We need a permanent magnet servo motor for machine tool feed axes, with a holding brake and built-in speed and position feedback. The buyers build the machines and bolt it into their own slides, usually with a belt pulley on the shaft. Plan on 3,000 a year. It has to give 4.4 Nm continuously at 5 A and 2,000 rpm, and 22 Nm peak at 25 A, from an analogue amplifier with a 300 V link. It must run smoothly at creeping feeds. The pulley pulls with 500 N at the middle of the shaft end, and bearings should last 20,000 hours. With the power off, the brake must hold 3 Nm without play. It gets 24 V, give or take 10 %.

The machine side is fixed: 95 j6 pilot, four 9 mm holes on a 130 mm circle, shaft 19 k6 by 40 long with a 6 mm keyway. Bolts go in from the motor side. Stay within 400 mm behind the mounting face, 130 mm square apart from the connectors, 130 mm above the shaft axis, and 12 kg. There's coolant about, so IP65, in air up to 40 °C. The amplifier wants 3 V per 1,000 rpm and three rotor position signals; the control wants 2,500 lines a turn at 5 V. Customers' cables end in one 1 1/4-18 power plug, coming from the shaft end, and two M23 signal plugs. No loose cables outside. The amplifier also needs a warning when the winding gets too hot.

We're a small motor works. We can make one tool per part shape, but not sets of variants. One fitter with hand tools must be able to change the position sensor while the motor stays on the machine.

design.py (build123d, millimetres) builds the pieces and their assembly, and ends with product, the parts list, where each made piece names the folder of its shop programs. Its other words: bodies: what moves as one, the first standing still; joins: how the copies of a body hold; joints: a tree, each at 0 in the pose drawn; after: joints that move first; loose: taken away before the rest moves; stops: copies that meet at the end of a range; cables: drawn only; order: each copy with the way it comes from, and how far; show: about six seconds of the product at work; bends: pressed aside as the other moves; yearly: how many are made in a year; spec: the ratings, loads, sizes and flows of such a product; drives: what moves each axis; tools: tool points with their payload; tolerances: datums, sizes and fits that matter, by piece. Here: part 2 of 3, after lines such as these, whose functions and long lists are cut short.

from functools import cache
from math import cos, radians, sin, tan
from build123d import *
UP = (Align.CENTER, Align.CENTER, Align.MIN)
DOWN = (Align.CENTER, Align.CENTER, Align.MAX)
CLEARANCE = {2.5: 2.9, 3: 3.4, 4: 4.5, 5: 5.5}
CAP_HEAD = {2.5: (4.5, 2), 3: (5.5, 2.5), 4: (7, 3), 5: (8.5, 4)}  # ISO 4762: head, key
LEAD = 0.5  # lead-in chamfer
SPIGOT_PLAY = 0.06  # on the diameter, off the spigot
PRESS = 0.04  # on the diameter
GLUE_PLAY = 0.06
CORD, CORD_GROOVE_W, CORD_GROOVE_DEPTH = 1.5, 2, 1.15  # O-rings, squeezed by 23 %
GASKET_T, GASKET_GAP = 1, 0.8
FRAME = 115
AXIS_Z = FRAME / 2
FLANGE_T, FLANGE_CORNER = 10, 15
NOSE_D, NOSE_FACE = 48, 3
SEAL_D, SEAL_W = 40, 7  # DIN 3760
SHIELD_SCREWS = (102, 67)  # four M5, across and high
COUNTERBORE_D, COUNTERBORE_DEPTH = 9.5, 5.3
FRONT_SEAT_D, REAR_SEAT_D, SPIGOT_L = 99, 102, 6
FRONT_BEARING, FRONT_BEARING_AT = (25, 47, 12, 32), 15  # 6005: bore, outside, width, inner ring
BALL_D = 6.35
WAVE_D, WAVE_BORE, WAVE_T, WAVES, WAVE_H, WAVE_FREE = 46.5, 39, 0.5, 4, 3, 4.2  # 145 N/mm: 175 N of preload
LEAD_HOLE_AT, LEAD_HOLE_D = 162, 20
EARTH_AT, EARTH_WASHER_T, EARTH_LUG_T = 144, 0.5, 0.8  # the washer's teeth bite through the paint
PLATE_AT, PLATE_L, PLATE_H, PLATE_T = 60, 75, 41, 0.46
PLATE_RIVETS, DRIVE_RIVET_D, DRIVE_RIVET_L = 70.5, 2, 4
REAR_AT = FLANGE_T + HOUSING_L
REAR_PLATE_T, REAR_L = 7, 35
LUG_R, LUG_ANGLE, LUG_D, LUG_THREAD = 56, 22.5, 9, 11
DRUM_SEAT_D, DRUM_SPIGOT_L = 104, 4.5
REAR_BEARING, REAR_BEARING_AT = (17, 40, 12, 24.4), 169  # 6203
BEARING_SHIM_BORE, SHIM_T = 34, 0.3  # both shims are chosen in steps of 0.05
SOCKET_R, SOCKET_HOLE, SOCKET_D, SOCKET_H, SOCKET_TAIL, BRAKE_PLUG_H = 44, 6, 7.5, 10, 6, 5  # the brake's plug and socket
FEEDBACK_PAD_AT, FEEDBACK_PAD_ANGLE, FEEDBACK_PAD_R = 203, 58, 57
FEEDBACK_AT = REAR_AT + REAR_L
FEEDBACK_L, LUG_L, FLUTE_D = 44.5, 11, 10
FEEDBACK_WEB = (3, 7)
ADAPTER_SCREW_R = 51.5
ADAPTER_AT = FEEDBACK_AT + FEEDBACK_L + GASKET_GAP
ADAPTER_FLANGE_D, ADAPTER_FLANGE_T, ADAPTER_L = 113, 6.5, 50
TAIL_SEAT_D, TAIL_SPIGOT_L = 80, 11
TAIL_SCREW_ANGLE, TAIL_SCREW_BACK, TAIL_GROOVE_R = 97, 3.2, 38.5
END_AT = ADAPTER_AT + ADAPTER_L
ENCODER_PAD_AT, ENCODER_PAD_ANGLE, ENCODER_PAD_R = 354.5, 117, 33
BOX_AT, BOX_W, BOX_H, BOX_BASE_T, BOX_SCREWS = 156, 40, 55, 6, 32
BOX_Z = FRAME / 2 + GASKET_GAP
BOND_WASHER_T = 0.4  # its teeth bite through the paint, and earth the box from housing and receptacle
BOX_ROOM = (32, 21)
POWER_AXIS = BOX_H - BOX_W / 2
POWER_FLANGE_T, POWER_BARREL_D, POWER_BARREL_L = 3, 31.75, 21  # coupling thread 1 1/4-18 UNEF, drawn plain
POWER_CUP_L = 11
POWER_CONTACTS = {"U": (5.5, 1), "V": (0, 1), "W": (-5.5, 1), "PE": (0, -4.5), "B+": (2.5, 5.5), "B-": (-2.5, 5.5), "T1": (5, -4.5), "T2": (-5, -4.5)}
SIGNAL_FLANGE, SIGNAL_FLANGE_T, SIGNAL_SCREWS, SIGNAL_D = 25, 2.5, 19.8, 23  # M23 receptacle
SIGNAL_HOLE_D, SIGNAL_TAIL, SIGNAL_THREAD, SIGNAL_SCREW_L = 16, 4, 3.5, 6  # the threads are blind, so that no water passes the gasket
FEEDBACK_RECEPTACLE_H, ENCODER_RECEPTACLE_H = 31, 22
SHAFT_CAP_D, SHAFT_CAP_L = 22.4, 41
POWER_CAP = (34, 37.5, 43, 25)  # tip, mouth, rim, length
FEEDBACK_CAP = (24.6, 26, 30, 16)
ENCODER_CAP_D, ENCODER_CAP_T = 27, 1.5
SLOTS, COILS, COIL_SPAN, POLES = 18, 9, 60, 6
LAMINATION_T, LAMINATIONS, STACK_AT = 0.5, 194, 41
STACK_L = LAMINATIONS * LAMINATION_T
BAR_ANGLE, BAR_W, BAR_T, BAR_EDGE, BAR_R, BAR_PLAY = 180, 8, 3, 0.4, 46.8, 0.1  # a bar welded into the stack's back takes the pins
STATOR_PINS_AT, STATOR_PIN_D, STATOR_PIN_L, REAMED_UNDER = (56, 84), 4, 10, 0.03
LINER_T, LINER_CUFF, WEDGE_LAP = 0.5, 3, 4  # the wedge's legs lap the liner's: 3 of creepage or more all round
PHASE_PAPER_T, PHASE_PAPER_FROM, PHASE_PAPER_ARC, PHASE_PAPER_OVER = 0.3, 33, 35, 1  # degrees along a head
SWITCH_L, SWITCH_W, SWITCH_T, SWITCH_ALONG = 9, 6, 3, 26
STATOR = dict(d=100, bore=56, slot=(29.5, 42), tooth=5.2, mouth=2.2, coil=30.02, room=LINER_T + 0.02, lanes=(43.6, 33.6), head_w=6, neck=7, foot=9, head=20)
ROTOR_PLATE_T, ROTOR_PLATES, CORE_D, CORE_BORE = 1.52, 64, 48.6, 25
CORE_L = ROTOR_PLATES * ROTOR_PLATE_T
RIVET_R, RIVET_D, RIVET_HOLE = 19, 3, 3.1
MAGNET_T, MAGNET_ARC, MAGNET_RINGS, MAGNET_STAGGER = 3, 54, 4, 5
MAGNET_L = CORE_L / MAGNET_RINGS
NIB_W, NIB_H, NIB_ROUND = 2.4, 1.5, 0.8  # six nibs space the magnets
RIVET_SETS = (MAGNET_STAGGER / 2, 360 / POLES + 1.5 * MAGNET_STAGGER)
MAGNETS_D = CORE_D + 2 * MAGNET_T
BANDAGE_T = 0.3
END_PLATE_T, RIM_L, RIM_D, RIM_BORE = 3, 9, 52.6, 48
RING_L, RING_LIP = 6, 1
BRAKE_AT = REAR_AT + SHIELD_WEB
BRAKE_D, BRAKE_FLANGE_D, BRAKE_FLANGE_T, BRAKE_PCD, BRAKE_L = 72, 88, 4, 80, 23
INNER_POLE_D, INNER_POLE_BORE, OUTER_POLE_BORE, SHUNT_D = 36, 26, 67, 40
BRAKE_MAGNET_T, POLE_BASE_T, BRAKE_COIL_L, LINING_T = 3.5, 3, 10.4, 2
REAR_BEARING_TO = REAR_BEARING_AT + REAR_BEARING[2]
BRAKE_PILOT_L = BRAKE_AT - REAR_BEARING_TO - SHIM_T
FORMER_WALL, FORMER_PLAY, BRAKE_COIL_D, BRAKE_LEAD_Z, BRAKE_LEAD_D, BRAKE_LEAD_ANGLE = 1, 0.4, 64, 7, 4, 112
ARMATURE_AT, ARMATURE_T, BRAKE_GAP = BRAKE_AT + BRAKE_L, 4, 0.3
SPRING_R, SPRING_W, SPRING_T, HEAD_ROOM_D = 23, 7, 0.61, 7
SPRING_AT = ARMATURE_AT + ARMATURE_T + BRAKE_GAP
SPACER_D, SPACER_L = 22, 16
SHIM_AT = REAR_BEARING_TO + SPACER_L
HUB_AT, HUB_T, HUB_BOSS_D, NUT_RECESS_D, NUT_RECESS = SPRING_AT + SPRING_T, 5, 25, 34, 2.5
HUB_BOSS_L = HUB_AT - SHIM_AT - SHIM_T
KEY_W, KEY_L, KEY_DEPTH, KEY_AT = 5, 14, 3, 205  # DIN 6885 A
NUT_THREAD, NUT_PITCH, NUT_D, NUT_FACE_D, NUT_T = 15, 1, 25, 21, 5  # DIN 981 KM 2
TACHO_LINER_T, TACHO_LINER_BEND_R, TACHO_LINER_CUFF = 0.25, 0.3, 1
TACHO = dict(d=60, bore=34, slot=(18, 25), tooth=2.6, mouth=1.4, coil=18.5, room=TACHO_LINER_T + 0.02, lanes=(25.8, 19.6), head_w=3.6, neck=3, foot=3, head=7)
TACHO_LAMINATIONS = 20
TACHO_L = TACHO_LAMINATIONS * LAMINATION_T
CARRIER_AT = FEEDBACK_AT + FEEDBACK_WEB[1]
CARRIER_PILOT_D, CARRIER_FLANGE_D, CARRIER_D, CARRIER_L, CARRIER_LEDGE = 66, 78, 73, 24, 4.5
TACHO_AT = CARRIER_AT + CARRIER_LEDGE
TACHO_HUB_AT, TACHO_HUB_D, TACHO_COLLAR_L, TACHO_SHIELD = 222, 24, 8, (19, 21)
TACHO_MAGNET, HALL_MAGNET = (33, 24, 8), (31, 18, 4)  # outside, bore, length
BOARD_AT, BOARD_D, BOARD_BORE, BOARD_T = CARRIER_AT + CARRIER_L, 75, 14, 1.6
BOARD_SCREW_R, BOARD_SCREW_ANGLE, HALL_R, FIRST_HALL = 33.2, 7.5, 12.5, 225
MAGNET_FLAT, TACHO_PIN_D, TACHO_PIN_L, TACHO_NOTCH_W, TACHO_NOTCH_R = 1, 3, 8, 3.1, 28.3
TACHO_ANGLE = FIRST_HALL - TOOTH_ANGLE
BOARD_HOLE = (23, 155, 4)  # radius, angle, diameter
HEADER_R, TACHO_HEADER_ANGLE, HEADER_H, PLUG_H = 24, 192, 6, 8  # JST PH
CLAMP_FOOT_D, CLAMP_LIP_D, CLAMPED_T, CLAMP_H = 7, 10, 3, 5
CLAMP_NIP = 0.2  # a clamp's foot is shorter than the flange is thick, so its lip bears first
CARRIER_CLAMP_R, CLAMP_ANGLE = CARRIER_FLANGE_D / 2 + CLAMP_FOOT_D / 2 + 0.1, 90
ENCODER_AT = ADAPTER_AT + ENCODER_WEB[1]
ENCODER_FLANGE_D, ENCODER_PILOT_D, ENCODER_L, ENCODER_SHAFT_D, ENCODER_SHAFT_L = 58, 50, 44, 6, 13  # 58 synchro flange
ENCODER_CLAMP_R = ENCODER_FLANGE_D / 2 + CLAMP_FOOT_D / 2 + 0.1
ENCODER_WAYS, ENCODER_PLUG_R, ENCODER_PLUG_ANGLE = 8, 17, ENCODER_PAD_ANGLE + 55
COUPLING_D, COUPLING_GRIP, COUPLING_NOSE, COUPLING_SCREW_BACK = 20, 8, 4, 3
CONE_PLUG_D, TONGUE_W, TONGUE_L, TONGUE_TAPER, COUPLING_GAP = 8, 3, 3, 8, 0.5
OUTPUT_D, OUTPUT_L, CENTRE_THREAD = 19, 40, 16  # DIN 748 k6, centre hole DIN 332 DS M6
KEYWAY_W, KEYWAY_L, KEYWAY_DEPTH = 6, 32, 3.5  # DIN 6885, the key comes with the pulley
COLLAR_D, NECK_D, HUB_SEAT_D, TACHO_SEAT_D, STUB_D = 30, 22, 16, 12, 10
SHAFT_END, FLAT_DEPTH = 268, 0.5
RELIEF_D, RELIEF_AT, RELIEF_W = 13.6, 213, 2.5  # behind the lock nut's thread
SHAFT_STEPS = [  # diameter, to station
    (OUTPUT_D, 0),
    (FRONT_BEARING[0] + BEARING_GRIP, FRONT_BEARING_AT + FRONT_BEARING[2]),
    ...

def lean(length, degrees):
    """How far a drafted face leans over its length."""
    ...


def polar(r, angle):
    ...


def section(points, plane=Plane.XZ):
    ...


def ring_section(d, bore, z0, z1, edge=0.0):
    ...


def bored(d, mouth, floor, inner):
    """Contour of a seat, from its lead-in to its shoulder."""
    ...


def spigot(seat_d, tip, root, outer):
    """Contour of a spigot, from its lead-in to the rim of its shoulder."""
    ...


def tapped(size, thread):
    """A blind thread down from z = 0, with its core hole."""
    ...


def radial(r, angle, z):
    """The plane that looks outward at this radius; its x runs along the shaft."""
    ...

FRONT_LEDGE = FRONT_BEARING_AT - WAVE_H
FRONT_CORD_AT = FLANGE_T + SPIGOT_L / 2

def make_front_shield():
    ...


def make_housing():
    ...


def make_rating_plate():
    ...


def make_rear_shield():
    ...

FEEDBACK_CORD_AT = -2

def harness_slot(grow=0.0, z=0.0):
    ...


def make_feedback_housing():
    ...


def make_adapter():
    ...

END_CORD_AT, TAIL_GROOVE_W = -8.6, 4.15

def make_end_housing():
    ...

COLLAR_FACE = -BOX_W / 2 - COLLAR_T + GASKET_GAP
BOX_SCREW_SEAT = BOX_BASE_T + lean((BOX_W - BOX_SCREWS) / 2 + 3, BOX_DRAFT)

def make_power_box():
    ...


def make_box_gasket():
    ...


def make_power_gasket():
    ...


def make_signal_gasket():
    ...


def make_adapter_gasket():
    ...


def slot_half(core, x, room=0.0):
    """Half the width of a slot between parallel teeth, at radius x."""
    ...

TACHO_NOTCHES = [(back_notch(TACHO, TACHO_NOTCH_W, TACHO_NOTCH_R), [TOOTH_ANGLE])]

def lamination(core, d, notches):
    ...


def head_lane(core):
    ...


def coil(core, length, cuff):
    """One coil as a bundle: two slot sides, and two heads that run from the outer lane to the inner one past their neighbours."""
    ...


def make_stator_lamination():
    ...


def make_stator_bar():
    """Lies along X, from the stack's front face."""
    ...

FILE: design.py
def make_stator_coil():
    with BuildPart() as winding:
        add(coil(STATOR, STACK_L, LINER_CUFF + 0.2))
        for angle in (0, COIL_SPAN):
            extrude(section(wedge_outline(0.02), Plane.XY.rotated((0, 0, angle))), amount=STACK_L / 2 + LINER_CUFF + 0.1, both=True, mode=Mode.SUBTRACT)
    return winding.part


def make_tacho_lamination():
    return lamination(TACHO, TACHO["d"] - GLUE_PLAY, TACHO_NOTCHES)


def make_tacho_coil():
    return coil(TACHO, TACHO_L, TACHO_LINER_CUFF + 0.2)


LINER_BEND_R, WEDGE_BEND_R = 0.5, 0.3
HEAD_LANE = head_lane(STATOR)
FLANK_R = HEAD_LANE.radius + STATOR["head_w"] / 2  # a head's outer flank, about the lane's centre
PHASE_PAPER_H = STATOR["head"] + PHASE_PAPER_OVER - STATOR["neck"]


def channel(outer, inner):
    """A U about the X axis, from one leg's outside and inside, each from its tip to its bend."""
    return [*outer, *[(x, -y, *r) for x, y, *r in outer[::-1] + inner], *inner[::-1]]


def wedge_outline(grow=0.0):
    near, tip = STATOR["slot"][0], STATOR["slot"][0] + WEDGE_LAP + grow
    outer = [(tip, slot_half(STATOR, tip, LINER_T)), (near, slot_half(STATOR, near, LINER_T), WEDGE_BEND_R + LINER_T)]
    inner = [(tip, slot_half(STATOR, tip, 2 * LINER_T + grow)), (near + LINER_T, slot_half(STATOR, near + LINER_T, 2 * LINER_T + grow), WEDGE_BEND_R)]
    return channel(outer, inner)


def make_slot_liner():
    near, far = STATOR["slot"]
    outer = [(near, slot_half(STATOR, near)), (far, slot_half(STATOR, far), LINER_BEND_R + LINER_T)]
    inner = [(near, slot_half(STATOR, near, LINER_T)), (far - LINER_T, slot_half(STATOR, far - LINER_T, LINER_T), LINER_BEND_R)]
    with BuildPart() as liner:
        extrude(section(channel(outer, inner), Plane.XY), amount=STACK_L / 2 + LINER_CUFF, both=True)
    return liner.part


def make_tacho_liner():
    """A strip, creased as it is pushed into its slot. Its lips turn in under the tooth tips, so it needs no wedge."""
    (near, far), lip, t, r = TACHO["slot"], TACHO["mouth"] / 2, TACHO_LINER_T, TACHO_LINER_BEND_R
    outer = [(near, lip), *[(x, slot_half(TACHO, x), r + t) for x in (near, far)]]
    inner = [(near + t, lip), *[(x, slot_half(TACHO, x, t), r) for x in (near + t, far - t)]]
    with BuildPart() as liner:
        extrude(section(channel(outer, inner), Plane.XY), amount=TACHO_L / 2 + TACHO_LINER_CUFF, both=True)
    return liner.part


def make_slot_wedge():
    with BuildPart() as wedge:
        extrude(section(wedge_outline(), Plane.XY), amount=STACK_L / 2 + LINER_CUFF, both=True)
    return wedge.part


def make_phase_paper():
    """Lies between the heads of two phases."""
    with BuildPart() as paper:
        revolve(ring_section(2 * (FLANK_R + PHASE_PAPER_T), 2 * FLANK_R, -PHASE_PAPER_H / 2, PHASE_PAPER_H / 2), Axis.Z, PHASE_PAPER_ARC)
    return paper.part


def make_thermal_switch():
    with BuildPart() as switch:
        with BuildSketch():
            RectangleRounded(SWITCH_L, SWITCH_W, 2)
        extrude(amount=SWITCH_T)
        with Locations(Plane.YZ), Locations((0, 0.15 - FLANK_R)):  # the head is pressed to its shape
            Cylinder(FLANK_R, 2 * SWITCH_L, mode=Mode.SUBTRACT)
    return switch.part


# ---------------------------------------------------------------- Rotor
def shaft_contour(stock=()):
    """The shaft's outline from front to rear; the steps numbered in stock keep their grinding allowance."""
    radii = [d / 2 + (0.1 if k in stock else 0) for k, (d, _) in enumerate(SHAFT_STEPS)]
    contour, start = [], -OUTPUT_L
    for before, r, after, (_, end) in zip([0, *radii], radii, [*radii[1:], 0], SHAFT_STEPS):
        rise, fall = (LEAD if r - other > 1 else 0.1 for other in (before, after))
        contour += [(r - rise, start), (r, start + rise)] if r > before else [(r, start)]
        contour += [(r, end - fall), (r - fall, end)] if r > after + 0.2 else [(r, end - 1 if r > after else end)]  # a slight step is a cone
        start = end
    return contour


FRONT_CENTRE_D, REAR_CENTRE_D = 9.6, 3.5
FLAT_L = 6
SHAFT_FLATS = [(TACHO_SEAT_D / 2 - FLAT_DEPTH, TACHO_HUB_AT + TACHO_COLLAR_L / 2), (STUB_D / 2 - FLAT_DEPTH, SHAFT_END - COUPLING_SCREW_BACK)]  # radius, station


def make_shaft():
    with BuildPart() as shaft:
        centre = [(REAR_CENTRE_D / 2, SHAFT_END), (0, SHAFT_END - lean(REAR_CENTRE_D / 2, 60))]
        revolve(section([(0, -OUTPUT_L), *shaft_contour(), *centre]), Axis.Z)
        revolve(ring_section(COLLAR_D, RELIEF_D, RELIEF_AT, RELIEF_AT + RELIEF_W), Axis.Z, mode=Mode.SUBTRACT)
        with Locations(Plane((0, 0, -OUTPUT_L), z_dir=(0, 0, -1))):
            add(tapped(6, CENTRE_THREAD), mode=Mode.SUBTRACT)
            Cone(0, FRONT_CENTRE_D / 2, lean(FRONT_CENTRE_D / 2, 60), align=DOWN, mode=Mode.SUBTRACT)
        with BuildSketch(radial(OUTPUT_D / 2 - KEYWAY_DEPTH, 90, -OUTPUT_L / 2)):
            SlotOverall(KEYWAY_L, KEYWAY_W)
        with BuildSketch(radial(HUB_SEAT_D / 2 - KEY_DEPTH, 90, KEY_AT)):
            SlotOverall(KEY_L, KEY_W)
        with BuildSketch(*[radial(r, 90, at) for r, at in SHAFT_FLATS]):
            Rectangle(FLAT_L, TACHO_SEAT_D)
        extrude(amount=5, mode=Mode.SUBTRACT)
    return shaft.part


def make_rotor_plate():
    with BuildPart() as plate:
        with BuildSketch():
            Circle(CORE_D / 2)
            with PolarLocations(CORE_D / 2, POLES):
                RectangleRounded(2 * NIB_H, NIB_W, NIB_ROUND)
            Circle(CORE_BORE / 2, mode=Mode.SUBTRACT)
            for first in RIVET_SETS:
                with PolarLocations(RIVET_R, 3, first):
                    Circle(RIVET_HOLE / 2, mode=Mode.SUBTRACT)
        extrude(amount=ROTOR_PLATE_T)
    return plate.part


END_PLATE_OUTSIDE = [(RIM_D / 2 - 0.3, RIM_L), (RIM_D / 2, RIM_L - 0.3), (RIM_D / 2, END_PLATE_T), (MAGNETS_D / 2, 1), (MAGNETS_D / 2, 0)]
END_PLATE_INSIDE = [*bored(RIM_BORE, RIM_L, END_PLATE_T, 0)[:-1], *bored(CORE_BORE, END_PLATE_T, 0, 0)[:-1]]


def make_rotor_end_plate():
    with BuildPart() as plate:
        revolve(section(END_PLATE_OUTSIDE + END_PLATE_INSIDE[::-1]), Axis.Z)
        with PolarLocations(RIVET_R, 3):
            Hole(RIVET_HOLE / 2)
    return plate.part


def make_magnet():
    with BuildPart() as magnet:
        revolve(ring_section(MAGNETS_D, CORE_D + GLUE_PLAY, 0, MAGNET_L), Axis.Z, MAGNET_ARC)
    return magnet.part


def make_bandage():
    bed = [(MAGNETS_D / 2, 0), (MAGNETS_D / 2, CORE_L / 2 + 1), (RIM_D / 2, CORE_L / 2 + END_PLATE_T), (RIM_D / 2, CORE_L / 2 + RIM_L - 1)]
    with BuildPart() as bandage:
        revolve(section(bed + [(r + BANDAGE_T, z) for r, z in bed[::-1]]), Axis.Z)
        mirror(about=Plane.XY)
    return bandage.part


RING_D = MAGNETS_D + 2 * BANDAGE_T
RING_BORE = RIM_D + 2 * BANDAGE_T - PRESS
RING_INSIDE = [(RING_BORE / 2 + 0.3, RING_L), (RING_BORE / 2, RING_L - 0.3), (RING_BORE / 2, RING_LIP), (RIM_BORE / 2, RING_LIP), (RIM_BORE / 2, 0)]


def make_bandage_ring():
    with BuildPart() as ring:
        revolve(section([*RING_INSIDE, (RING_D / 2, 0), (RING_D / 2, RING_L)]), Axis.Z)
    return ring.part


# ---------------------------------------------------------------- Brake
POLE_GLUE = 0.1  # takes up the magnet's tolerance: the ground poles and the lining are potted face down on a flat plate, and lapped as one
OUTER_POLE_L = BRAKE_L - BRAKE_FLANGE_T - BRAKE_MAGNET_T - POLE_GLUE
INNER_POLE_BACK = [*spigot(REAR_BEARING[1], -BRAKE_PILOT_L, 0, BRAKE_FLANGE_D - 2 * LEAD), (BRAKE_FLANGE_D / 2, LEAD)]
INNER_POLE_FACE = [(INNER_POLE_D / 2 - LEAD, BRAKE_L), (INNER_POLE_D / 2, BRAKE_L - LEAD), (INNER_POLE_D / 2, BRAKE_FLANGE_T),
                   (BRAKE_FLANGE_D / 2 - 0.3, BRAKE_FLANGE_T), (BRAKE_FLANGE_D / 2, BRAKE_FLANGE_T - 0.3)]
OUTER_POLE_INSIDE = [*bored(OUTER_POLE_BORE, OUTER_POLE_L, POLE_BASE_T, SHUNT_D), (SHUNT_D / 2, 0)]
SOCKET_NOTCH_W = SOCKET_D + 0.5  # it clocks the brake
HUB_D, HUB_KEYWAY_TO = 60, 10.3
NUT_SEAT = HUB_T - NUT_RECESS
HUB_RECESS = bored(NUT_RECESS_D, HUB_T, NUT_SEAT, HUB_SEAT_D)
HUB_OUTSIDE = [(HUB_BOSS_D / 2 - LEAD, -HUB_BOSS_L), (HUB_BOSS_D / 2, LEAD - HUB_BOSS_L), (HUB_BOSS_D / 2, 0), (HUB_D / 2 - LEAD, 0), (HUB_D / 2, LEAD), (HUB_D / 2, HUB_T)]
ARMATURE_BORE = HUB_BOSS_D + 0.2


def make_inner_pole():
    with BuildPart() as pole:
        revolve(section([(INNER_POLE_BORE / 2, -BRAKE_PILOT_L), *INNER_POLE_BACK, *INNER_POLE_FACE[::-1], (INNER_POLE_BORE / 2, BRAKE_L)]), Axis.Z)
        with PolarLocations(BRAKE_PCD / 2, 4, 45):
            Hole(CLEARANCE[4] / 2)
        with BuildSketch():
            SlotCenterPoint((0, SOCKET_R + 1), (0, SOCKET_R), SOCKET_NOTCH_W)
        extrude(amount=BRAKE_FLANGE_T, mode=Mode.SUBTRACT)
    return pole.part


def make_outer_pole():
    with BuildPart() as pole:
        revolve(section([*OUTER_POLE_INSIDE, (BRAKE_D / 2, 0), (BRAKE_D / 2, OUTER_POLE_L)]), Axis.Z)
        with Locations(radial(BRAKE_D / 2, 90, BRAKE_LEAD_Z)):
            Cylinder(BRAKE_LEAD_D / 2, 8, mode=Mode.SUBTRACT)
    return pole.part


def make_armature():
    with BuildPart() as armature:
        revolve(ring_section(BRAKE_D, ARMATURE_BORE, 0, ARMATURE_T, 0.3), Axis.Z)
        with PolarLocations(SPRING_R, 3):
            Hole(1.5)
        with PolarLocations(SPRING_R, 3, 60):
            Hole(HEAD_ROOM_D / 2)
    return armature.part


def make_brake_spring():
    with BuildPart() as spring:
        with BuildSketch():
            Circle(SPRING_R + SPRING_W / 2)
            Circle(SPRING_R - SPRING_W / 2, mode=Mode.SUBTRACT)
            with PolarLocations(SPRING_R, 6):
                Circle(1.6, mode=Mode.SUBTRACT)
        extrude(amount=SPRING_T)
    return spring.part


def make_brake_hub():
    with BuildPart() as hub:
        revolve(section([*HUB_OUTSIDE, *HUB_RECESS[:-1], *bored(HUB_SEAT_D, -HUB_BOSS_L, NUT_SEAT, 0)[-2::-1]]), Axis.Z)
        Box(KEY_W, HUB_KEYWAY_TO, 4 * HUB_BOSS_L, align=(Align.CENTER, Align.MIN, Align.CENTER), rotation=(0, 0, -90), mode=Mode.SUBTRACT)
        with PolarLocations(SPRING_R, 3):
            Hole(HEAD_ROOM_D / 2)
        with PolarLocations(SPRING_R, 3, 60):
            Hole(1.5)
    return hub.part


def plain_ring(d, bore, length, edge=0.0):
    with BuildPart() as ring:
        revolve(ring_section(d, bore, 0, length, edge), Axis.Z)
    return ring.part


def make_brake_magnet():
    return plain_ring(BRAKE_D, INNER_POLE_D + 0.2, BRAKE_MAGNET_T, 0.2)


def make_lining():
    return plain_ring(OUTER_POLE_BORE - 0.2, INNER_POLE_D + 0.2, LINING_T)


FORMER_AT = ARMATURE_AT - OUTER_POLE_L + POLE_BASE_T
FORMER_D, FORMER_BORE, FORMER_TAPER = OUTER_POLE_BORE - FORMER_PLAY, INNER_POLE_D + FORMER_PLAY, lean(BRAKE_COIL_L / 2, 0.8)
FORMER_FLAT = FORMER_D / 2 - 0.6  # takes the gate
BRAKE_COIL_BORE = FORMER_BORE + 2 * FORMER_WALL + 4 * FORMER_TAPER


def make_coil_former():
    """One half of the bobbin, which insulates the brake coil."""
    bore, length = FORMER_BORE / 2, BRAKE_COIL_L / 2
    with BuildPart() as former:
        revolve(section([(bore, 0), (FORMER_D / 2, 0), (FORMER_D / 2, FORMER_WALL), (BRAKE_COIL_BORE / 2, FORMER_WALL, 0.4),
                         (BRAKE_COIL_BORE / 2 - FORMER_TAPER, length), (bore + FORMER_TAPER, length)]), Axis.Z)
        split(bisect_by=Plane.YZ.offset(FORMER_FLAT), keep=Keep.BOTTOM)
    return former.part


def make_brake_coil():
    return plain_ring(BRAKE_COIL_D, BRAKE_COIL_BORE, BRAKE_COIL_L - 2 * FORMER_WALL, LEAD)


def make_lead_sleeve():
    return plain_ring(BRAKE_LEAD_D - GLUE_PLAY, BRAKE_LEAD_D - 1, 4)


def make_lead_bush():
    return plain_ring(LEAD_HOLE_D - GLUE_PLAY, LEAD_HOLE_D - 2, (FRAME - STATOR["d"]) / 2)


def make_harness_grommet():
    with BuildPart() as grommet:
        extrude(harness_slot(-GLUE_PLAY), amount=FEEDBACK_WEB[0] - FEEDBACK_WEB[1])
        extrude(harness_slot(1.2), amount=1)
        extrude(harness_slot(-1.6), amount=FEEDBACK_WEB[1], both=True, mode=Mode.SUBTRACT)
    return grommet.part


def make_brake_plug():
    with BuildPart() as body:
        Cylinder(SOCKET_D / 2 - 1, BRAKE_PLUG_H, align=DOWN)
        with Locations((SOCKET_D / 2 - 1.8, 0)):  # a flat keys it
            Box(SOCKET_D, SOCKET_D, BRAKE_PLUG_H, align=(Align.MIN, Align.CENTER, Align.MAX), mode=Mode.SUBTRACT)
        Cylinder(SOCKET_D / 2, BRAKE_PLUG_H, align=UP)
    return body.part


def make_brake_socket():
    plug_body = make_brake_plug()
    with BuildPart() as socket:
        Cylinder(SOCKET_D / 2, SOCKET_H, align=UP)
        Cylinder((SOCKET_HOLE - GLUE_PLAY) / 2, SOCKET_TAIL, align=DOWN)
        chamfer(socket.edges().sort_by(Axis.Z)[0], LEAD)
        with Locations((0, 0, SOCKET_H)):
            add(plug_body, mode=Mode.SUBTRACT)
    return socket.part


def make_bearing_shim():
    return plain_ring(REAR_BEARING[1] - 0.1, BEARING_SHIM_BORE, SHIM_T)


def make_spacer():
    return plain_ring(SPACER_D, REAR_BEARING[0], SPACER_L, 0.3)


def make_shim():
    return plain_ring(SPACER_D, HUB_SEAT_D, SHIM_T)


def make_lock_nut():
    bore, r = NUT_THREAD / 2, NUT_D / 2
    with BuildPart() as nut:
        revolve(section([(bore, 0), (NUT_FACE_D / 2, 0), (r, lean(r - NUT_FACE_D / 2, 30)), (r, NUT_T), (bore, NUT_T)]), Axis.Z)
        with PolarLocations(r, 4):
            Box(4, 4, NUT_T, align=UP, mode=Mode.SUBTRACT)
    return nut.part


def make_key():
    with BuildPart() as key:
        with BuildSketch():
            SlotOverall(KEY_L, KEY_W)
        extrude(amount=KEY_W)
    return key.part


# ---------------------------------------------------------------- Tachogenerator, Hall board, encoder
CARRIER_PILOT_L = 3
CARRIER_FRONT = [*spigot(CARRIER_PILOT_D, -CARRIER_PILOT_L, 0, CARRIER_FLANGE_D)]
CARRIER_OUTSIDE = [(CARRIER_D / 2 - 0.3, CARRIER_L), (CARRIER_D / 2, CARRIER_L - 0.3), (CARRIER_D / 2, CLAMPED_T), (CARRIER_FLANGE_D / 2, CLAMPED_T)]
CARRIER_INSIDE = [*bored(TACHO["d"], CARRIER_L, CARRIER_LEDGE, TACHO["d"] - 3), (TACHO["d"] / 2 - 1.5, -CARRIER_PILOT_L)]
BOARD_THREAD = 8
TACHO_HUB_L = TACHO_SHIELD[1] + HALL_MAGNET[2]
TACHO_SHIELD_D = 32
TACHO_HUB_FRONT = [*spigot(TACHO_HUB_D, 0, TACHO_COLLAR_L + TACHO_MAGNET[2], 27), (13.5, TACHO_SHIELD[0]), (TACHO_SHIELD_D / 2, TACHO_SHIELD[0])]
TACHO_HUB_REAR = spigot(HALL_MAGNET[1], TACHO_HUB_L, TACHO_SHIELD[1], TACHO_SHIELD_D)
# The flats of both magnet seats look the same way: radius, from, to
TACHO_HUB_FLATS = [((TACHO_HUB_D - GLUE_PLAY) / 2 - MAGNET_FLAT, 0, TACHO_COLLAR_L + TACHO_MAGNET[2]), ((HALL_MAGNET[1] - GLUE_PLAY) / 2 - MAGNET_FLAT, TACHO_SHIELD[1], TACHO_HUB_L)]
TACHO_PIN_Z = CARRIER_LEDGE + TACHO_L / 2


def make_tacho_carrier():
    with BuildPart() as carrier:
        revolve(section([*CARRIER_FRONT, *CARRIER_OUTSIDE[::-1], *CARRIER_INSIDE]), Axis.Z)
        with Locations((0, 0, CARRIER_L)), PolarLocations(BOARD_SCREW_R, 3, BOARD_SCREW_ANGLE):
            add(tapped(3, BOARD_THREAD), mode=Mode.SUBTRACT)
        with Locations(radial(CARRIER_D / 2, FIRST_HALL, TACHO_PIN_Z)):
            Cylinder((TACHO_PIN_D - REAMED_UNDER) / 2, TACHO_PIN_L, align=DOWN, mode=Mode.SUBTRACT)
    return carrier.part


def make_tacho_hub():
    with BuildPart() as hub:
        revolve(section([*TACHO_HUB_FRONT, *TACHO_HUB_REAR[::-1], *bored(TACHO_SEAT_D, 0, TACHO_HUB_L, 0)[-2::-1]]), Axis.Z)
        with Locations(radial(0, 90, TACHO_COLLAR_L / 2)):
            Cylinder(2, TACHO_HUB_D, align=UP, mode=Mode.SUBTRACT)
        for r, start, end in TACHO_HUB_FLATS:
            with Locations(radial(r, 90, (start + end) / 2)):
                Box(end - start, TACHO_HUB_D, 2 * MAGNET_FLAT, align=UP, mode=Mode.SUBTRACT)
    return hub.part


def keyed_magnet(d, bore, length):
    with BuildPart() as magnet:
        add(plain_ring(d, bore, length, LEAD))
        with BuildSketch():
            Circle(bore / 2 + LEAD + 0.1)
            split(bisect_by=Plane.ZX.offset(bore / 2 - MAGNET_FLAT))
        extrude(amount=length)
    return magnet.part


def make_tacho_magnet():
    return keyed_magnet(*TACHO_MAGNET)


def make_hall_magnet():
    return keyed_magnet(*HALL_MAGNET)


HEADERS = {"J1": (9, FEEDBACK_PAD_ANGLE), "J2": (4, TACHO_HEADER_ANGLE)}  # ways, angle
HEADER_PITCH, HEADER_HOLE_D = 2, 0.75

def make_hall_board():
    with BuildPart() as board:
        with BuildSketch():
            Circle(BOARD_D / 2)
            Circle(BOARD_BORE / 2, mode=Mode.SUBTRACT)
            with PolarLocations(BOARD_SCREW_R, 3, BOARD_SCREW_ANGLE):
                Circle(1.6, mode=Mode.SUBTRACT)
            with Locations(polar(*BOARD_HOLE[:2])):
                Circle(BOARD_HOLE[2] / 2, mode=Mode.SUBTRACT)
            for ways, angle in HEADERS.values():
                with PolarLocations(HEADER_R, 1, angle), GridLocations(0, HEADER_PITCH, 1, ways):
                    Circle(HEADER_HOLE_D / 2, mode=Mode.SUBTRACT)
        extrude(amount=BOARD_T)
    return board.part


def plug(ways):
    with BuildPart() as housing:
        with BuildSketch(Plane.XY.offset(1.5)):
            Rectangle(3.5, HEADER_PITCH * ways + 0.9)
            with Locations((2, 0)):  # key
                Rectangle(0.5, 2)
        extrude(amount=PLUG_H - 1.5)
    return housing.part


def header(ways):
    with BuildPart() as socket:
        Box(4.5, HEADER_PITCH * ways + 1.9, HEADER_H, align=UP)
        add(plug(ways), mode=Mode.SUBTRACT)
        with GridLocations(0, HEADER_PITCH, 1, ways):
            Cylinder(0.33, 3.2, align=DOWN)
    return socket.part


def make_synchro_clamp():
    with BuildPart() as clamp:
        revolve(section([(1.6, CLAMP_NIP), (CLAMP_FOOT_D / 2, CLAMP_NIP), (CLAMP_FOOT_D / 2, CLAMPED_T), (CLAMP_LIP_D / 2, CLAMPED_T), (CLAMP_LIP_D / 2, CLAMP_H), (1.6, CLAMP_H)]), Axis.Z)
    return clamp.part


def make_encoder():
    pilot, flange = (ENCODER_PILOT_D - SPIGOT_PLAY) / 2, ENCODER_FLANGE_D / 2
    with BuildPart() as encoder:
        revolve(section([
            (3.03, -3), (pilot - LEAD, -3), (pilot, LEAD - 3), (pilot, 0), (flange, 0), (flange, CLAMPED_T), (26, CLAMPED_T), (26, 6), (flange, 6),
            (flange, 9), (25, 9), (25, ENCODER_L, 2), (0, ENCODER_L), (0, 20.05), (3.03, 20.05)]), Axis.Z)
        socket = header(ENCODER_WAYS)
        with Locations((0, 0, ENCODER_L)), PolarLocations(ENCODER_PLUG_R, 1, ENCODER_PLUG_ANGLE):
            add(socket)
    return encoder.part


def make_encoder_shaft():
    with BuildPart() as shaft:
        with Locations((0, 0, -ENCODER_SHAFT_L)):
            Cylinder(ENCODER_SHAFT_D / 2, ENCODER_SHAFT_L + 20, align=UP)
        chamfer(shaft.edges().sort_by(Axis.Z)[0], LEAD)
        with Locations(radial(ENCODER_SHAFT_D / 2 - FLAT_DEPTH, 90, -ENCODER_SHAFT_L)):
            Box(2 * COUPLING_GRIP, ENCODER_SHAFT_D, 1, align=UP, mode=Mode.SUBTRACT)
    return shaft.part


BELLOWS_AT = SHAFT_END + COUPLING_NOSE + COUPLING_GAP
BELLOWS_STOP = ENCODER_AT - ENCODER_SHAFT_L - BELLOWS_AT  # the encoder's shaft bottoms in the bore
BELLOWS_L = BELLOWS_STOP + COUPLING_GRIP - 1
BELLOWS_SCREW_Z = BELLOWS_L - COUPLING_SCREW_BACK


def tapered_plug(reach, depth):
    """A cone with one rib, down from z = 0."""
    with BuildPart() as cone:
        Cone(CONE_PLUG_D / 2 - lean(depth, TONGUE_TAPER), CONE_PLUG_D / 2, depth, align=DOWN)
        root, tip = TONGUE_W / 2, TONGUE_W / 2 - lean(depth, TONGUE_TAPER)
        extrude(section([(-root, 0), (-tip, -depth), (tip, -depth), (root, 0)], Plane.YZ), amount=reach, dir=(1, 0, 0))
    return cone.part


def make_coupling_hub():
    with BuildPart() as hub:
        revolve(section([(COUPLING_D / 2, -COUPLING_GRIP), *bored(STUB_D, -COUPLING_GRIP, 0, 0), (0, COUPLING_NOSE), (COUPLING_D / 2, COUPLING_NOSE)]), Axis.Z)
        with Locations((0, 0, COUPLING_NOSE + COUPLING_GAP)):
            add(tapered_plug(COUPLING_D, TONGUE_L + COUPLING_GAP), mode=Mode.SUBTRACT)
        with Locations(radial(0, 90, -COUPLING_SCREW_BACK)):
            Cylinder(2, COUPLING_D, align=UP, mode=Mode.SUBTRACT)
    return hub.part


def make_bellows():
    r, plate, hub = COUPLING_D / 2, 1.5, BELLOWS_L - COUPLING_GRIP
    folds = [(r - 0.5 if k % 2 else r - 3.5, plate + k * (hub - plate) / 10) for k in range(11)]
    with BuildPart() as bellows:
        revolve(section([(0, 0), (r, 0), (r, plate), *folds, (r, hub), (r, BELLOWS_L), *bored(ENCODER_SHAFT_D, BELLOWS_L, BELLOWS_STOP, 3),
                         (1.5, hub), (6, hub), (6, plate), (0, plate)]), Axis.Z)
        add(tapered_plug(r - 1, TONGUE_L))
        with Locations(radial(0, 90, BELLOWS_SCREW_Z)):
            Cylinder(2, COUPLING_D, align=UP, mode=Mode.SUBTRACT)
    return bellows.part


# ---------------------------------------------------------------- Connectors and shipping caps
def make_power_receptacle():
    top = POWER_FLANGE_T + POWER_BARREL_L
    with BuildPart() as receptacle:
        with BuildSketch():
            RectangleRounded(BOX_W, BOX_W, 3.5)
            with GridLocations(BOX_SCREWS, BOX_SCREWS, 2, 2):
                Circle(CLEARANCE[3] / 2, mode=Mode.SUBTRACT)
        extrude(amount=POWER_FLANGE_T)
        Cylinder(POWER_BARREL_D / 2, top, align=UP)
        Cylinder(BOX_ROOM[1] / 2 - 0.3, 5, align=DOWN)
        with Locations((0, 0, top)):
            Cylinder(POWER_BARREL_D / 2 - 2, 15, align=DOWN, mode=Mode.SUBTRACT)
            with Locations((0, POWER_BARREL_D / 2 - 2.5)):  # key
                Box(2.5, 2, 15, align=DOWN)
        with Locations(*[(x, y, -POWER_CUP_L) for x, y in POWER_CONTACTS.values()]):
            Cylinder(1.2, POWER_CUP_L + top - 4, align=UP)
    return receptacle.part


def signal_receptacle(height):
    r = SIGNAL_D / 2
    with BuildPart() as receptacle:
        with BuildSketch():
            RectangleRounded(SIGNAL_FLANGE, SIGNAL_FLANGE, 2.5)
            with GridLocations(SIGNAL_SCREWS, SIGNAL_SCREWS, 2, 2):
                Circle(CLEARANCE[2.5] / 2, mode=Mode.SUBTRACT)
        extrude(amount=SIGNAL_FLANGE_T)
        tail = SIGNAL_HOLE_D / 2 - 0.2
        revolve(section([
            (0, -SIGNAL_TAIL), (tail, -SIGNAL_TAIL, 0.5), (tail, 1), (r - 1, 1), (r - 1, height - 13), (r, height - 12), (r, height - 7), (r - 0.6, height - 6.5),
            (r, height - 6), (r, height, 0.4), (r - 1.5, height), (r - 1.5, height - 11), (0, height - 11)]), Axis.Z)
        with Locations((0, 0, height - 11)):
            for pitch_r, pins in ((6, 9), (2.2, 3)):
                with PolarLocations(pitch_r, pins):
                    Cylinder(0.5, 6, align=UP)
            with Locations((r - 1.8, 0)):  # key
                Box(1.6, 1.6, 6, align=UP)
    return receptacle.part


def tapered_cap(tip, mouth, rim, length, bore, dimple):
    """A push-on cap, its mouth at z = 0."""
    crown = [(dimple / 2, length), (dimple / 2 - 0.5, length - 1.5), (0, length - 1.5)] if dimple else [(0, length)]
    depth = crown[-1][1] - 1
    with BuildPart() as cap:
        revolve(section([(mouth / 2 - 1, 0), (rim / 2, 0, 0.4), (rim / 2, 1.2, 0.4), (mouth / 2, 1.2), (tip / 2, length, 1.5), *crown,
                         (0, depth), (bore / 2, depth), (bore / 2, length / 2)]), Axis.Z)
    return cap.part


def make_power_cap():
    return tapered_cap(*POWER_CAP, POWER_BARREL_D - PRESS, 15)


def make_feedback_cap():
    return tapered_cap(*FEEDBACK_CAP, SIGNAL_D - PRESS, 0)


def make_encoder_cap():
    r, rim = SIGNAL_D / 2 - 1.5 + PRESS / 2, ENCODER_CAP_D / 2
    with BuildPart() as cap:
        revolve(section([(0, 0), (r - 1, 0), (r - 1, -4), (r, -4, 0.4), (r, 0), (rim, 0, 0.4), (rim, ENCODER_CAP_T, 0.6), (r - 0.5, ENCODER_CAP_T), (r - 1, 0.9), (0, 0.9)]), Axis.Z)
    return cap.part


def make_shaft_cap():
    r = SHAFT_CAP_D / 2
    with BuildPart() as cap:  # dip-moulded, with the drip on its crown
        revolve(section([(0, 0), (0, -3.8), (2, -3.8, 1.5), (3.2, -2.9), (r, -1.3, 4.5), (r, SHAFT_CAP_L - 3, 0.6), (OUTPUT_D / 2, SHAFT_CAP_L - 3), (OUTPUT_D / 2, 0)]), Axis.Z)
    return cap.part


def make_earth_lug():
    with BuildPart() as lug:
        with BuildSketch():
            Circle(3.8)
            Rectangle(7.2, 3.6, align=(Align.MIN, Align.CENTER))
            Circle(2.15, mode=Mode.SUBTRACT)
        extrude(amount=EARTH_LUG_T)
        with Locations((5.6, 0)):
            Cylinder(1.6, 6.5, align=UP)
    return lug.part


# ---------------------------------------------------------------- Standard parts
def shank(d, length):
    return [(d / 2, 0), (d / 2, 0.12 * d - length), (0.38 * d, -length), (0, -length)]


def cap_screw(d, length):
    head, key = CAP_HEAD[d]
    with BuildPart() as screw:
        revolve(section([(0, d), (head / 2 - d / 10, d), (head / 2, 0.9 * d), (head / 2, 0), *shank(d, length)]), Axis.Z)
        with BuildSketch(Plane.XY.offset(d)):
            RegularPolygon(key / 2, 6, major_radius=False)
        extrude(amount=-0.55 * d, mode=Mode.SUBTRACT)
    return screw.part


def pan_screw(length):
    with BuildPart() as screw:
        revolve(section([(0, 2.4), (2.8, 2.4, 1.3), (2.8, 0), *shank(3, length)]), Axis.Z)
        with BuildSketch(Plane.XY.offset(2.4)):
            Rectangle(2.8, 0.7)
            Rectangle(0.7, 2.8)
        extrude(amount=-1.4, mode=Mode.SUBTRACT)
    return screw.part


def make_signal_screw():
    with BuildPart() as screw:
        revolve(section([(0, 1.8), (2.15, 1.8, 0.3), (2.25, 0), *shank(2.5, SIGNAL_SCREW_L)]), Axis.Z)
        with Locations((0, 0, 1.8)):
            Box(0.7, 5, 0.8, align=DOWN, mode=Mode.SUBTRACT)
    return screw.part


def set_screw(length):
    with BuildPart() as screw:
        revolve(section([(0, 0), *shank(4, length)]), Axis.Z)
        with BuildSketch():
            RegularPolygon(1, 6, major_radius=False)
        extrude(amount=-2, mode=Mode.SUBTRACT)
    return screw.part


def dowel(d, length):
    with BuildPart() as pin:
        Cylinder(d / 2, length, align=UP)
        chamfer(pin.edges().filter_by(GeomType.CIRCLE), d / 10)
    return pin.part


def serrated_washer(d, bore, t):
    with BuildPart() as washer:  # drawn pressed flat
        with BuildSketch():
            Circle(d / 2)
            Circle(bore / 2, mode=Mode.SUBTRACT)
            with PolarLocations(d / 2, 11):
                Rectangle(d / 4, 0.3, mode=Mode.SUBTRACT)
        extrude(amount=t)
    return washer.part


def make_drive_rivet():
    with BuildPart() as rivet:
        revolve(section([(0, 1.3), (1.8, 1.3, 1.2), (1.8, 0), *shank(DRIVE_RIVET_D + PRESS, DRIVE_RIVET_L)]), Axis.Z)
    return rivet.part


PACK_L = CORE_L + 2 * END_PLATE_T


def make_rotor_rivet():
    r, head, height = RIVET_D / 2, 2.6, 1.8  # heads to DIN 660
    with BuildPart() as rivet:
        revolve(section([(0, height), (head, height, 1.7), (head, 0), (r, 0), (r, -PACK_L), (head, -PACK_L), (head, -PACK_L - height, 1.7), (0, -PACK_L - height)]), Axis.Z)
    return rivet.part


def inner_ring(bore, d, width, shoulder):
    with BuildPart() as ring:
        revolve(ring_section(shoulder, bore, 0, width, 0.3), Axis.Z)
        with Locations((0, 0, width / 2)):
            Torus((bore + d) / 4, BALL_D / 2 + 0.02, mode=Mode.SUBTRACT)
    return ring.part


def outer_ring(bore, d, width, shoulder):
    """The outer ring with its two seals and its row of balls."""
    with BuildPart() as ring:
        revolve(ring_section(d, shoulder + 0.1, 0, width, 0.3), Axis.Z)
        revolve(ring_section(bore + d - shoulder, bore, 2, width - 2), Axis.Z, mode=Mode.SUBTRACT)
        with Locations((0, 0, width / 2)):
            Torus((bore + d) / 4, BALL_D / 2)  # balls and cage as one ring
    return ring.part


def o_ring(seat_d):
    with BuildPart() as ring:  # drawn as sold, before its groove stretches and squeezes it
        Torus((seat_d - CORD) / 2, CORD / 2)
    return ring.part


def make_shaft_seal():
    r, lip = SEAL_D / 2 + 0.1, FRONT_BEARING[0] / 2 - 0.15
    with BuildPart() as seal:  # its open side looks at the machine's oil
        revolve(section([(r - 1.8, 0), (r, 0, 0.4), (r, SEAL_W, 0.6), (lip + 1.2, SEAL_W), (lip + 1.2, 5), (lip, 1.8), (lip + 1, 0.6), (lip + 3, 0.6, 0.7),
                         (lip + 3, SEAL_W - 1.8, 0.7), (r - 1.8, SEAL_W - 1.8, 0.7)]), Axis.Z)
        with Locations((0, 0, 2)):  # garter spring
            Torus(lip + 3.6, 0.9)
    return seal.part


def make_wave_spring():
    swing = (WAVE_H + 0.2 - WAVE_T) / 2  # drawn 0.2 into the bearing that it presses
    with BuildPart() as spring:
        with BuildPart(mode=Mode.PRIVATE) as wave:
            for phase in range(0, 361, 30):
                with BuildSketch(Plane.XZ.rotated((0, 0, phase / WAVES))):
                    with Locations(((WAVE_D + WAVE_BORE) / 4, WAVE_T / 2 + swing * (1 + sin(radians(phase))))):
                        Rectangle((WAVE_D - WAVE_BORE) / 2, WAVE_T)
            loft()
        with PolarLocations(0, WAVES):
            add(wave.part)
    return spring.part


# ---------------------------------------------------------------- Places
MOTOR = Location(Plane((0, 0, AXIS_Z), x_dir=(0, 1, 0), z_dir=(1, 0, 0)))
FLIP = Rot(180, 0, 0)
SQUEEZED = Pos(0, 0, (GASKET_GAP - GASKET_T) / 2)


def station(z, angle=0.0, r=0.0):
    return MOTOR * Rot(0, 0, angle) * Pos(r, 0, z)


def outward(r, angle, z):
    return MOTOR * Location(radial(r, angle, z))


def around(z, r, count, first=0.0):
    return [station(z, first + 360 * k / count, r) for k in range(count)]


def on_head(number, along, z):
    """About the centre of that coil's head, so many degrees along it."""
    centre = HEAD_LANE.arc_center
    return station(z, FIRST_COIL + 360 * number / COILS) * Location(Plane(centre, x_dir=HEAD_LANE @ 0 - centre)) * Rot(0, 0, along)


def ring_turn(ring):
    """Where the first nib of that ring of magnets stands."""
    return (ring - (MAGNET_RINGS - 1) / 2) * MAGNET_STAGGER


def plate_place(k):
    """Turned until one set of its holes meets the rivets; the rear half of the pack lies the other way up."""
    turn = ring_turn(k * MAGNET_RINGS // ROTOR_PLATES)
    holes = RIVET_SETS[abs(turn) > MAGNET_STAGGER]
    return station(STACK_AT + k * ROTOR_PLATE_T, -holes) if turn < 0 else station(STACK_AT + (k + 1) * ROTOR_PLATE_T, holes) * FLIP


def corners(place, across, high, z=0.0):
    return [place * Pos(i * across / 2, j * high / 2, z) for i in (1, -1) for j in (1, -1)]


BOX = Pos(BOX_AT, 0, AXIS_Z + BOX_Z)
COLLAR = BOX * Location(Plane((COLLAR_FACE, 0, POWER_AXIS), x_dir=(0, -1, 0), z_dir=(-1, 0, 0)))
FEEDBACK_PAD = outward(FEEDBACK_PAD_R, FEEDBACK_PAD_ANGLE, FEEDBACK_PAD_AT)
ENCODER_PAD = outward(ENCODER_PAD_R, ENCODER_PAD_ANGLE, ENCODER_PAD_AT)
ON_GASKET = Pos(0, 0, GASKET_GAP)
STACK_MIDDLE = STACK_AT + STACK_L / 2
HEAD_END = STACK_AT + STACK_L + STATOR["head"]
FIRST_COIL = 20
PAPER_OUT = STACK_L / 2 + STATOR["neck"] + PHASE_PAPER_H / 2
SWITCH_AT = STACK_AT + STACK_L + STATOR["foot"] + SWITCH_L / 2
SWITCHES = [on_head(k, SWITCH_ALONG, SWITCH_AT) * Location(radial(FLANK_R - 0.15, 0, 0)) for k in range(3)]  # one on each phase
BRAKE_PLUG_AT = BRAKE_AT + SOCKET_H
POWER_SEATS = corners(COLLAR * ON_GASKET, BOX_SCREWS, BOX_SCREWS, POWER_FLANGE_T)
BOX_SEATS = corners(BOX, BOX_SCREWS, BOX_SCREWS, BOX_SCREW_SEAT)
ON_WASHER = Pos(0, 0, BOND_WASHER_T)

if __name__ == "__main__":
    stator_lamination, tacho_lamination, rotor_plate = make_stator_lamination(), make_tacho_lamination(), make_rotor_plate()
    stator_coil, tacho_coil, liner, wedge, magnet = make_stator_coil(), make_tacho_coil(), make_slot_liner(), make_slot_wedge(), make_magnet()
    end_plate, bandage_ring, rotor_rivet, drive_rivet = make_rotor_end_plate(), make_bandage_ring(), make_rotor_rivet(), make_drive_rivet()
    clamp, signal_gasket, former, paper, tacho_liner = make_synchro_clamp(), make_signal_gasket(), make_coil_former(), make_phase_paper(), make_tacho_liner()
    switch, stator_pin, bond_washer = make_thermal_switch(), dowel(STATOR_PIN_D, STATOR_PIN_L), serrated_washer(6, 3.2, BOND_WASHER_T)
    m5x16, m4x20, m4x16, m4x12 = cap_screw(5, 16), cap_screw(4, 20), cap_screw(4, 16), cap_screw(4, 12)
    m3x12, m3x10, signal_screw = cap_screw(3, 12), cap_screw(3, 10), make_signal_screw()
    pan4, pan5, pan8, pan10, grub, tail_grub = pan_screw(4), pan_screw(5), pan_screw(8), pan_screw(10), set_screw(5), set_screw(6)
    assembly = Compound(children=[
        station(FLANGE_T) * make_housing(),  # Housing-1
        station(0) * make_front_shield(),  # Front shield-1
        station(REAR_AT) * make_rear_shield(),  # Rear shield-1
        station(FEEDBACK_AT) * make_feedback_housing(),  # Feedback housing-1
        station(ADAPTER_AT) * make_adapter(),  # Adapter-1
        station(END_AT, ENCODER_PAD_ANGLE) * make_end_housing(),  # End housing-1
        BOX * make_power_box(),  # Power box-1
        outward(FRAME / 2, 180, PLATE_AT) * make_rating_plate(),  # Rating plate-1
        *[outward(FRAME / 2 + PLATE_T, 180, PLATE_AT + side * PLATE_RIVETS / 2) * drive_rivet for side in (-1, 1)],  # Drive rivet
        *[p * FLIP * m5x16 for p in corners(MOTOR, *SHIELD_SCREWS, COUNTERBORE_DEPTH)],  # Shield screw
        *[p * m5x16 for p in corners(MOTOR, *SHIELD_SCREWS, REAR_AT + REAR_PLATE_T)],  # Shield screw
        *[p * m4x20 for p in around(FEEDBACK_AT + LUG_L, LUG_R, 4, LUG_ANGLE)],  # Lug screw
        *[p * m4x16 for p in around(ADAPTER_AT + ADAPTER_FLANGE_T, ADAPTER_SCREW_R, 4, 45)],  # Adapter screw
        *[outward(TAIL_GROOVE_R + 6, TAIL_SCREW_ANGLE + 120 * k, END_AT - TAIL_SCREW_BACK) * tail_grub for k in range(3)],  # Tail screw
        station(FRONT_CORD_AT) * o_ring(FRONT_SEAT_D),  # Front O-ring-1
        station(REAR_AT - SPIGOT_L / 2) * o_ring(REAR_SEAT_D),  # Rear O-ring-1
        station(FEEDBACK_AT + FEEDBACK_CORD_AT) * o_ring(DRUM_SEAT_D),  # Drum O-ring-1
        station(END_AT + END_CORD_AT) * o_ring(TAIL_SEAT_D),  # Tail O-ring-1
        station(FEEDBACK_AT + FEEDBACK_L) * SQUEEZED * make_adapter_gasket(),  # Adapter gasket-1
        station(NOSE_FACE) * make_shaft_seal(),  # Shaft seal-1
        *[station(STACK_AT + k * LAMINATION_T) * stator_lamination for k in range(LAMINATIONS)],  # Stator lamination
        outward(BAR_R, BAR_ANGLE, STACK_AT) * make_stator_bar(),  # Stator bar-1
        *[outward(BAR_R + 0.2, BAR_ANGLE, at) * stator_pin for at in STATOR_PINS_AT],  # Stator pin
        *[p * liner for p in around(STACK_MIDDLE, 0, SLOTS)],  # Slot liner
        *[p * wedge for p in around(STACK_MIDDLE, 0, SLOTS)],  # Slot wedge
        *[p * stator_coil for p in around(STACK_MIDDLE, 0, COILS, FIRST_COIL)],  # Stator coil
        *[on_head(k, PHASE_PAPER_FROM, STACK_MIDDLE + end * PAPER_OUT) * paper for end in (-1, 1) for k in range(COILS)],  # Phase paper
        *[p * switch for p in SWITCHES],  # Thermal switch
        station(0) * make_shaft(),  # Shaft-1
        *[plate_place(k) * rotor_plate for k in range(ROTOR_PLATES)],  # Rotor plate
        station(STACK_AT) * FLIP * end_plate,  # Rotor end plate-1
        station(STACK_AT + CORE_L) * end_plate,  # Rotor end plate-2
        *[p * rotor_rivet for p in around(STACK_AT + CORE_L + END_PLATE_T, RIVET_R, 3)],  # Rotor rivet
        *[p * magnet for k in range(MAGNET_RINGS) for p in around(STACK_AT + k * MAGNET_L, 0, POLES, ring_turn(k) + (360 / POLES - MAGNET_ARC) / 2)],  # Rotor magnet
        station(STACK_AT + CORE_L / 2) * make_bandage(),  # Bandage-1
        station(STACK_AT - RIM_L - RING_LIP) * bandage_ring,  # Bandage ring-1
        station(STACK_AT + CORE_L + RIM_L + RING_LIP) * FLIP * bandage_ring,  # Bandage ring-2
        station(FRONT_LEDGE) * make_wave_spring(),  # Wave spring-1
        station(FRONT_BEARING_AT) * inner_ring(*FRONT_BEARING),  # Front bearing inner-1
        station(FRONT_BEARING_AT) * outer_ring(*FRONT_BEARING),  # Front bearing outer-1
        station(REAR_BEARING_AT) * inner_ring(*REAR_BEARING),  # Rear bearing inner-1
        station(REAR_BEARING_AT) * outer_ring(*REAR_BEARING),  # Rear bearing outer-1
        station(REAR_BEARING_TO) * make_bearing_shim(),  # Bearing shim-1
        station(REAR_BEARING_TO) * make_spacer(),  # Spacer-1
        station(BRAKE_AT) * make_inner_pole(),  # Inner pole-1
        station(BRAKE_AT + BRAKE_FLANGE_T) * make_brake_magnet(),  # Brake magnet-1
        station(ARMATURE_AT - OUTER_POLE_L, BRAKE_LEAD_ANGLE - 90) * make_outer_pole(),  # Outer pole-1
        station(FORMER_AT) * former,  # Coil former-1
        station(FORMER_AT + BRAKE_COIL_L) * FLIP * former,  # Coil former-2
        station(FORMER_AT + FORMER_WALL) * make_brake_coil(),  # Brake coil-1
        station(ARMATURE_AT - LINING_T) * make_lining(),  # Friction lining-1
        outward(OUTER_POLE_BORE / 2 - 0.5, BRAKE_LEAD_ANGLE, ARMATURE_AT - OUTER_POLE_L + BRAKE_LEAD_Z) * make_lead_sleeve(),  # Lead sleeve-1
        station(BRAKE_AT, 90, SOCKET_R) * make_brake_socket(),  # Brake socket-1
        station(BRAKE_PLUG_AT, 90, SOCKET_R) * make_brake_plug(),  # Brake plug-1
        station(CARRIER_AT) * make_harness_grommet(),  # Harness grommet-1
        outward(STATOR["d"] / 2, 90, LEAD_HOLE_AT) * make_lead_bush(),  # Lead bush-1
        *[p * m4x12 for p in around(BRAKE_AT + BRAKE_FLANGE_T, BRAKE_PCD / 2, 4, 45)],  # Brake screw
        station(ARMATURE_AT, 90) * make_armature(),  # Armature-1
        station(SPRING_AT, 90) * make_brake_spring(),  # Brake spring-1
        station(HUB_AT, 90) * make_brake_hub(),  # Brake hub-1
        *[p * pan4 for p in around(HUB_AT - BRAKE_GAP, SPRING_R, 3, 90)],  # Armature screw
        *[p * FLIP * pan5 for p in around(SPRING_AT, SPRING_R, 3, 30)],  # Hub screw
        outward(HUB_SEAT_D / 2 - KEY_DEPTH, 90, KEY_AT) * make_key(),  # Key-1
        station(SHIM_AT) * make_shim(),  # Shim-1
        station(HUB_AT + NUT_SEAT) * make_lock_nut(),  # Lock nut-1
        station(TACHO_HUB_AT) * make_tacho_hub(),  # Tacho hub-1
        outward(SHAFT_FLATS[0][0] + 5, 90, SHAFT_FLATS[0][1]) * grub,  # Set screw-1
        station(TACHO_HUB_AT + TACHO_COLLAR_L) * make_tacho_magnet(),  # Tacho magnet-1
        station(TACHO_HUB_AT + TACHO_SHIELD[1]) * make_hall_magnet(),  # Hall magnet-1
        station(CARRIER_AT) * make_tacho_carrier(),  # Tacho carrier-1
        outward(CARRIER_D / 2 - TACHO_PIN_L, FIRST_HALL, CARRIER_AT + TACHO_PIN_Z) * dowel(TACHO_PIN_D, TACHO_PIN_L),  # Tacho pin-1
        *[station(TACHO_AT + k * LAMINATION_T, TACHO_ANGLE) * tacho_lamination for k in range(TACHO_LAMINATIONS)],  # Tacho lamination
        *[p * tacho_liner for p in around(TACHO_AT + TACHO_L / 2, 0, SLOTS, TACHO_ANGLE)],  # Tacho liner
        *[p * tacho_coil for p in around(TACHO_AT + TACHO_L / 2, 0, COILS, TACHO_ANGLE)],  # Tacho coil
        *[p * clamp for p in around(CARRIER_AT, CARRIER_CLAMP_R, 3, CLAMP_ANGLE) + around(ENCODER_AT, ENCODER_CLAMP_R, 3, CLAMP_ANGLE)],  # Synchro clamp
        *[p * m3x10 for p in around(CARRIER_AT + CLAMP_H, CARRIER_CLAMP_R, 3, CLAMP_ANGLE) + around(ENCODER_AT + CLAMP_H, ENCODER_CLAMP_R, 3, CLAMP_ANGLE)],  # Clamp screw
        station(BOARD_AT) * make_hall_board(),  # Hall board-1
        *[p * pan8 for p in around(BOARD_AT + BOARD_T, BOARD_SCREW_R, 3, BOARD_SCREW_ANGLE)],  # Board screw
        station(BOARD_AT + BOARD_T, FEEDBACK_PAD_ANGLE, HEADER_R) * header(HEADERS["J1"][0]),  # Feedback header-1
        station(BOARD_AT + BOARD_T, FEEDBACK_PAD_ANGLE, HEADER_R) * plug(HEADERS["J1"][0]),  # Feedback plug-1
        station(BOARD_AT + BOARD_T, TACHO_HEADER_ANGLE, HEADER_R) * header(HEADERS["J2"][0]),  # Tacho header-1
        station(BOARD_AT + BOARD_T, TACHO_HEADER_ANGLE, HEADER_R) * plug(HEADERS["J2"][0]),  # Tacho plug-1
        station(SHAFT_END) * make_coupling_hub(),  # Coupling hub-1
        outward(SHAFT_FLATS[1][0] + 5, 90, SHAFT_FLATS[1][1]) * grub,  # Set screw-2
        station(BELLOWS_AT) * make_bellows(),  # Coupling bellows-1
        outward(ENCODER_SHAFT_D / 2 - FLAT_DEPTH + 5, 90, BELLOWS_AT + BELLOWS_SCREW_Z) * grub,  # Set screw-3
        station(ENCODER_AT) * make_encoder(),  # Encoder-1
        station(ENCODER_AT) * make_encoder_shaft(),  # Encoder shaft-1
        station(ENCODER_AT + ENCODER_L, ENCODER_PLUG_ANGLE, ENCODER_PLUG_R) * plug(ENCODER_WAYS),  # Encoder plug-1
        outward(FRAME / 2, 90, EARTH_AT) * serrated_washer(8, 4.3, EARTH_WASHER_T),  # Earth washer-1
        outward(FRAME / 2 + EARTH_WASHER_T, 90, EARTH_AT) * make_earth_lug(),  # Earth lug-1
        outward(FRAME / 2 + EARTH_WASHER_T + EARTH_LUG_T, 90, EARTH_AT) * cap_screw(4, 8),  # Earth screw-1
        outward(FRAME / 2, 90, BOX_AT) * SQUEEZED * make_box_gasket(),  # Box gasket-1
        *[p * bond_washer for p in BOX_SEATS + POWER_SEATS],  # Bond washer
        *[p * ON_WASHER * m3x12 for p in BOX_SEATS],  # Box screw
        COLLAR * SQUEEZED * make_power_gasket(),  # Power gasket-1
        COLLAR * ON_GASKET * make_power_receptacle(),  # Power receptacle-1
        *[p * ON_WASHER * pan10 for p in POWER_SEATS],  # Power screw
        *[pad * SQUEEZED * signal_gasket for pad in (FEEDBACK_PAD, ENCODER_PAD)],  # Signal gasket
        FEEDBACK_PAD * ON_GASKET * signal_receptacle(FEEDBACK_RECEPTACLE_H),  # Feedback receptacle-1
        ENCODER_PAD * ON_GASKET * signal_receptacle(ENCODER_RECEPTACLE_H),  # Encoder receptacle-1
        *[p * signal_screw for pad in (FEEDBACK_PAD, ENCODER_PAD) for p in corners(pad * ON_GASKET, SIGNAL_SCREWS, SIGNAL_SCREWS, SIGNAL_FLANGE_T)],  # Signal screw
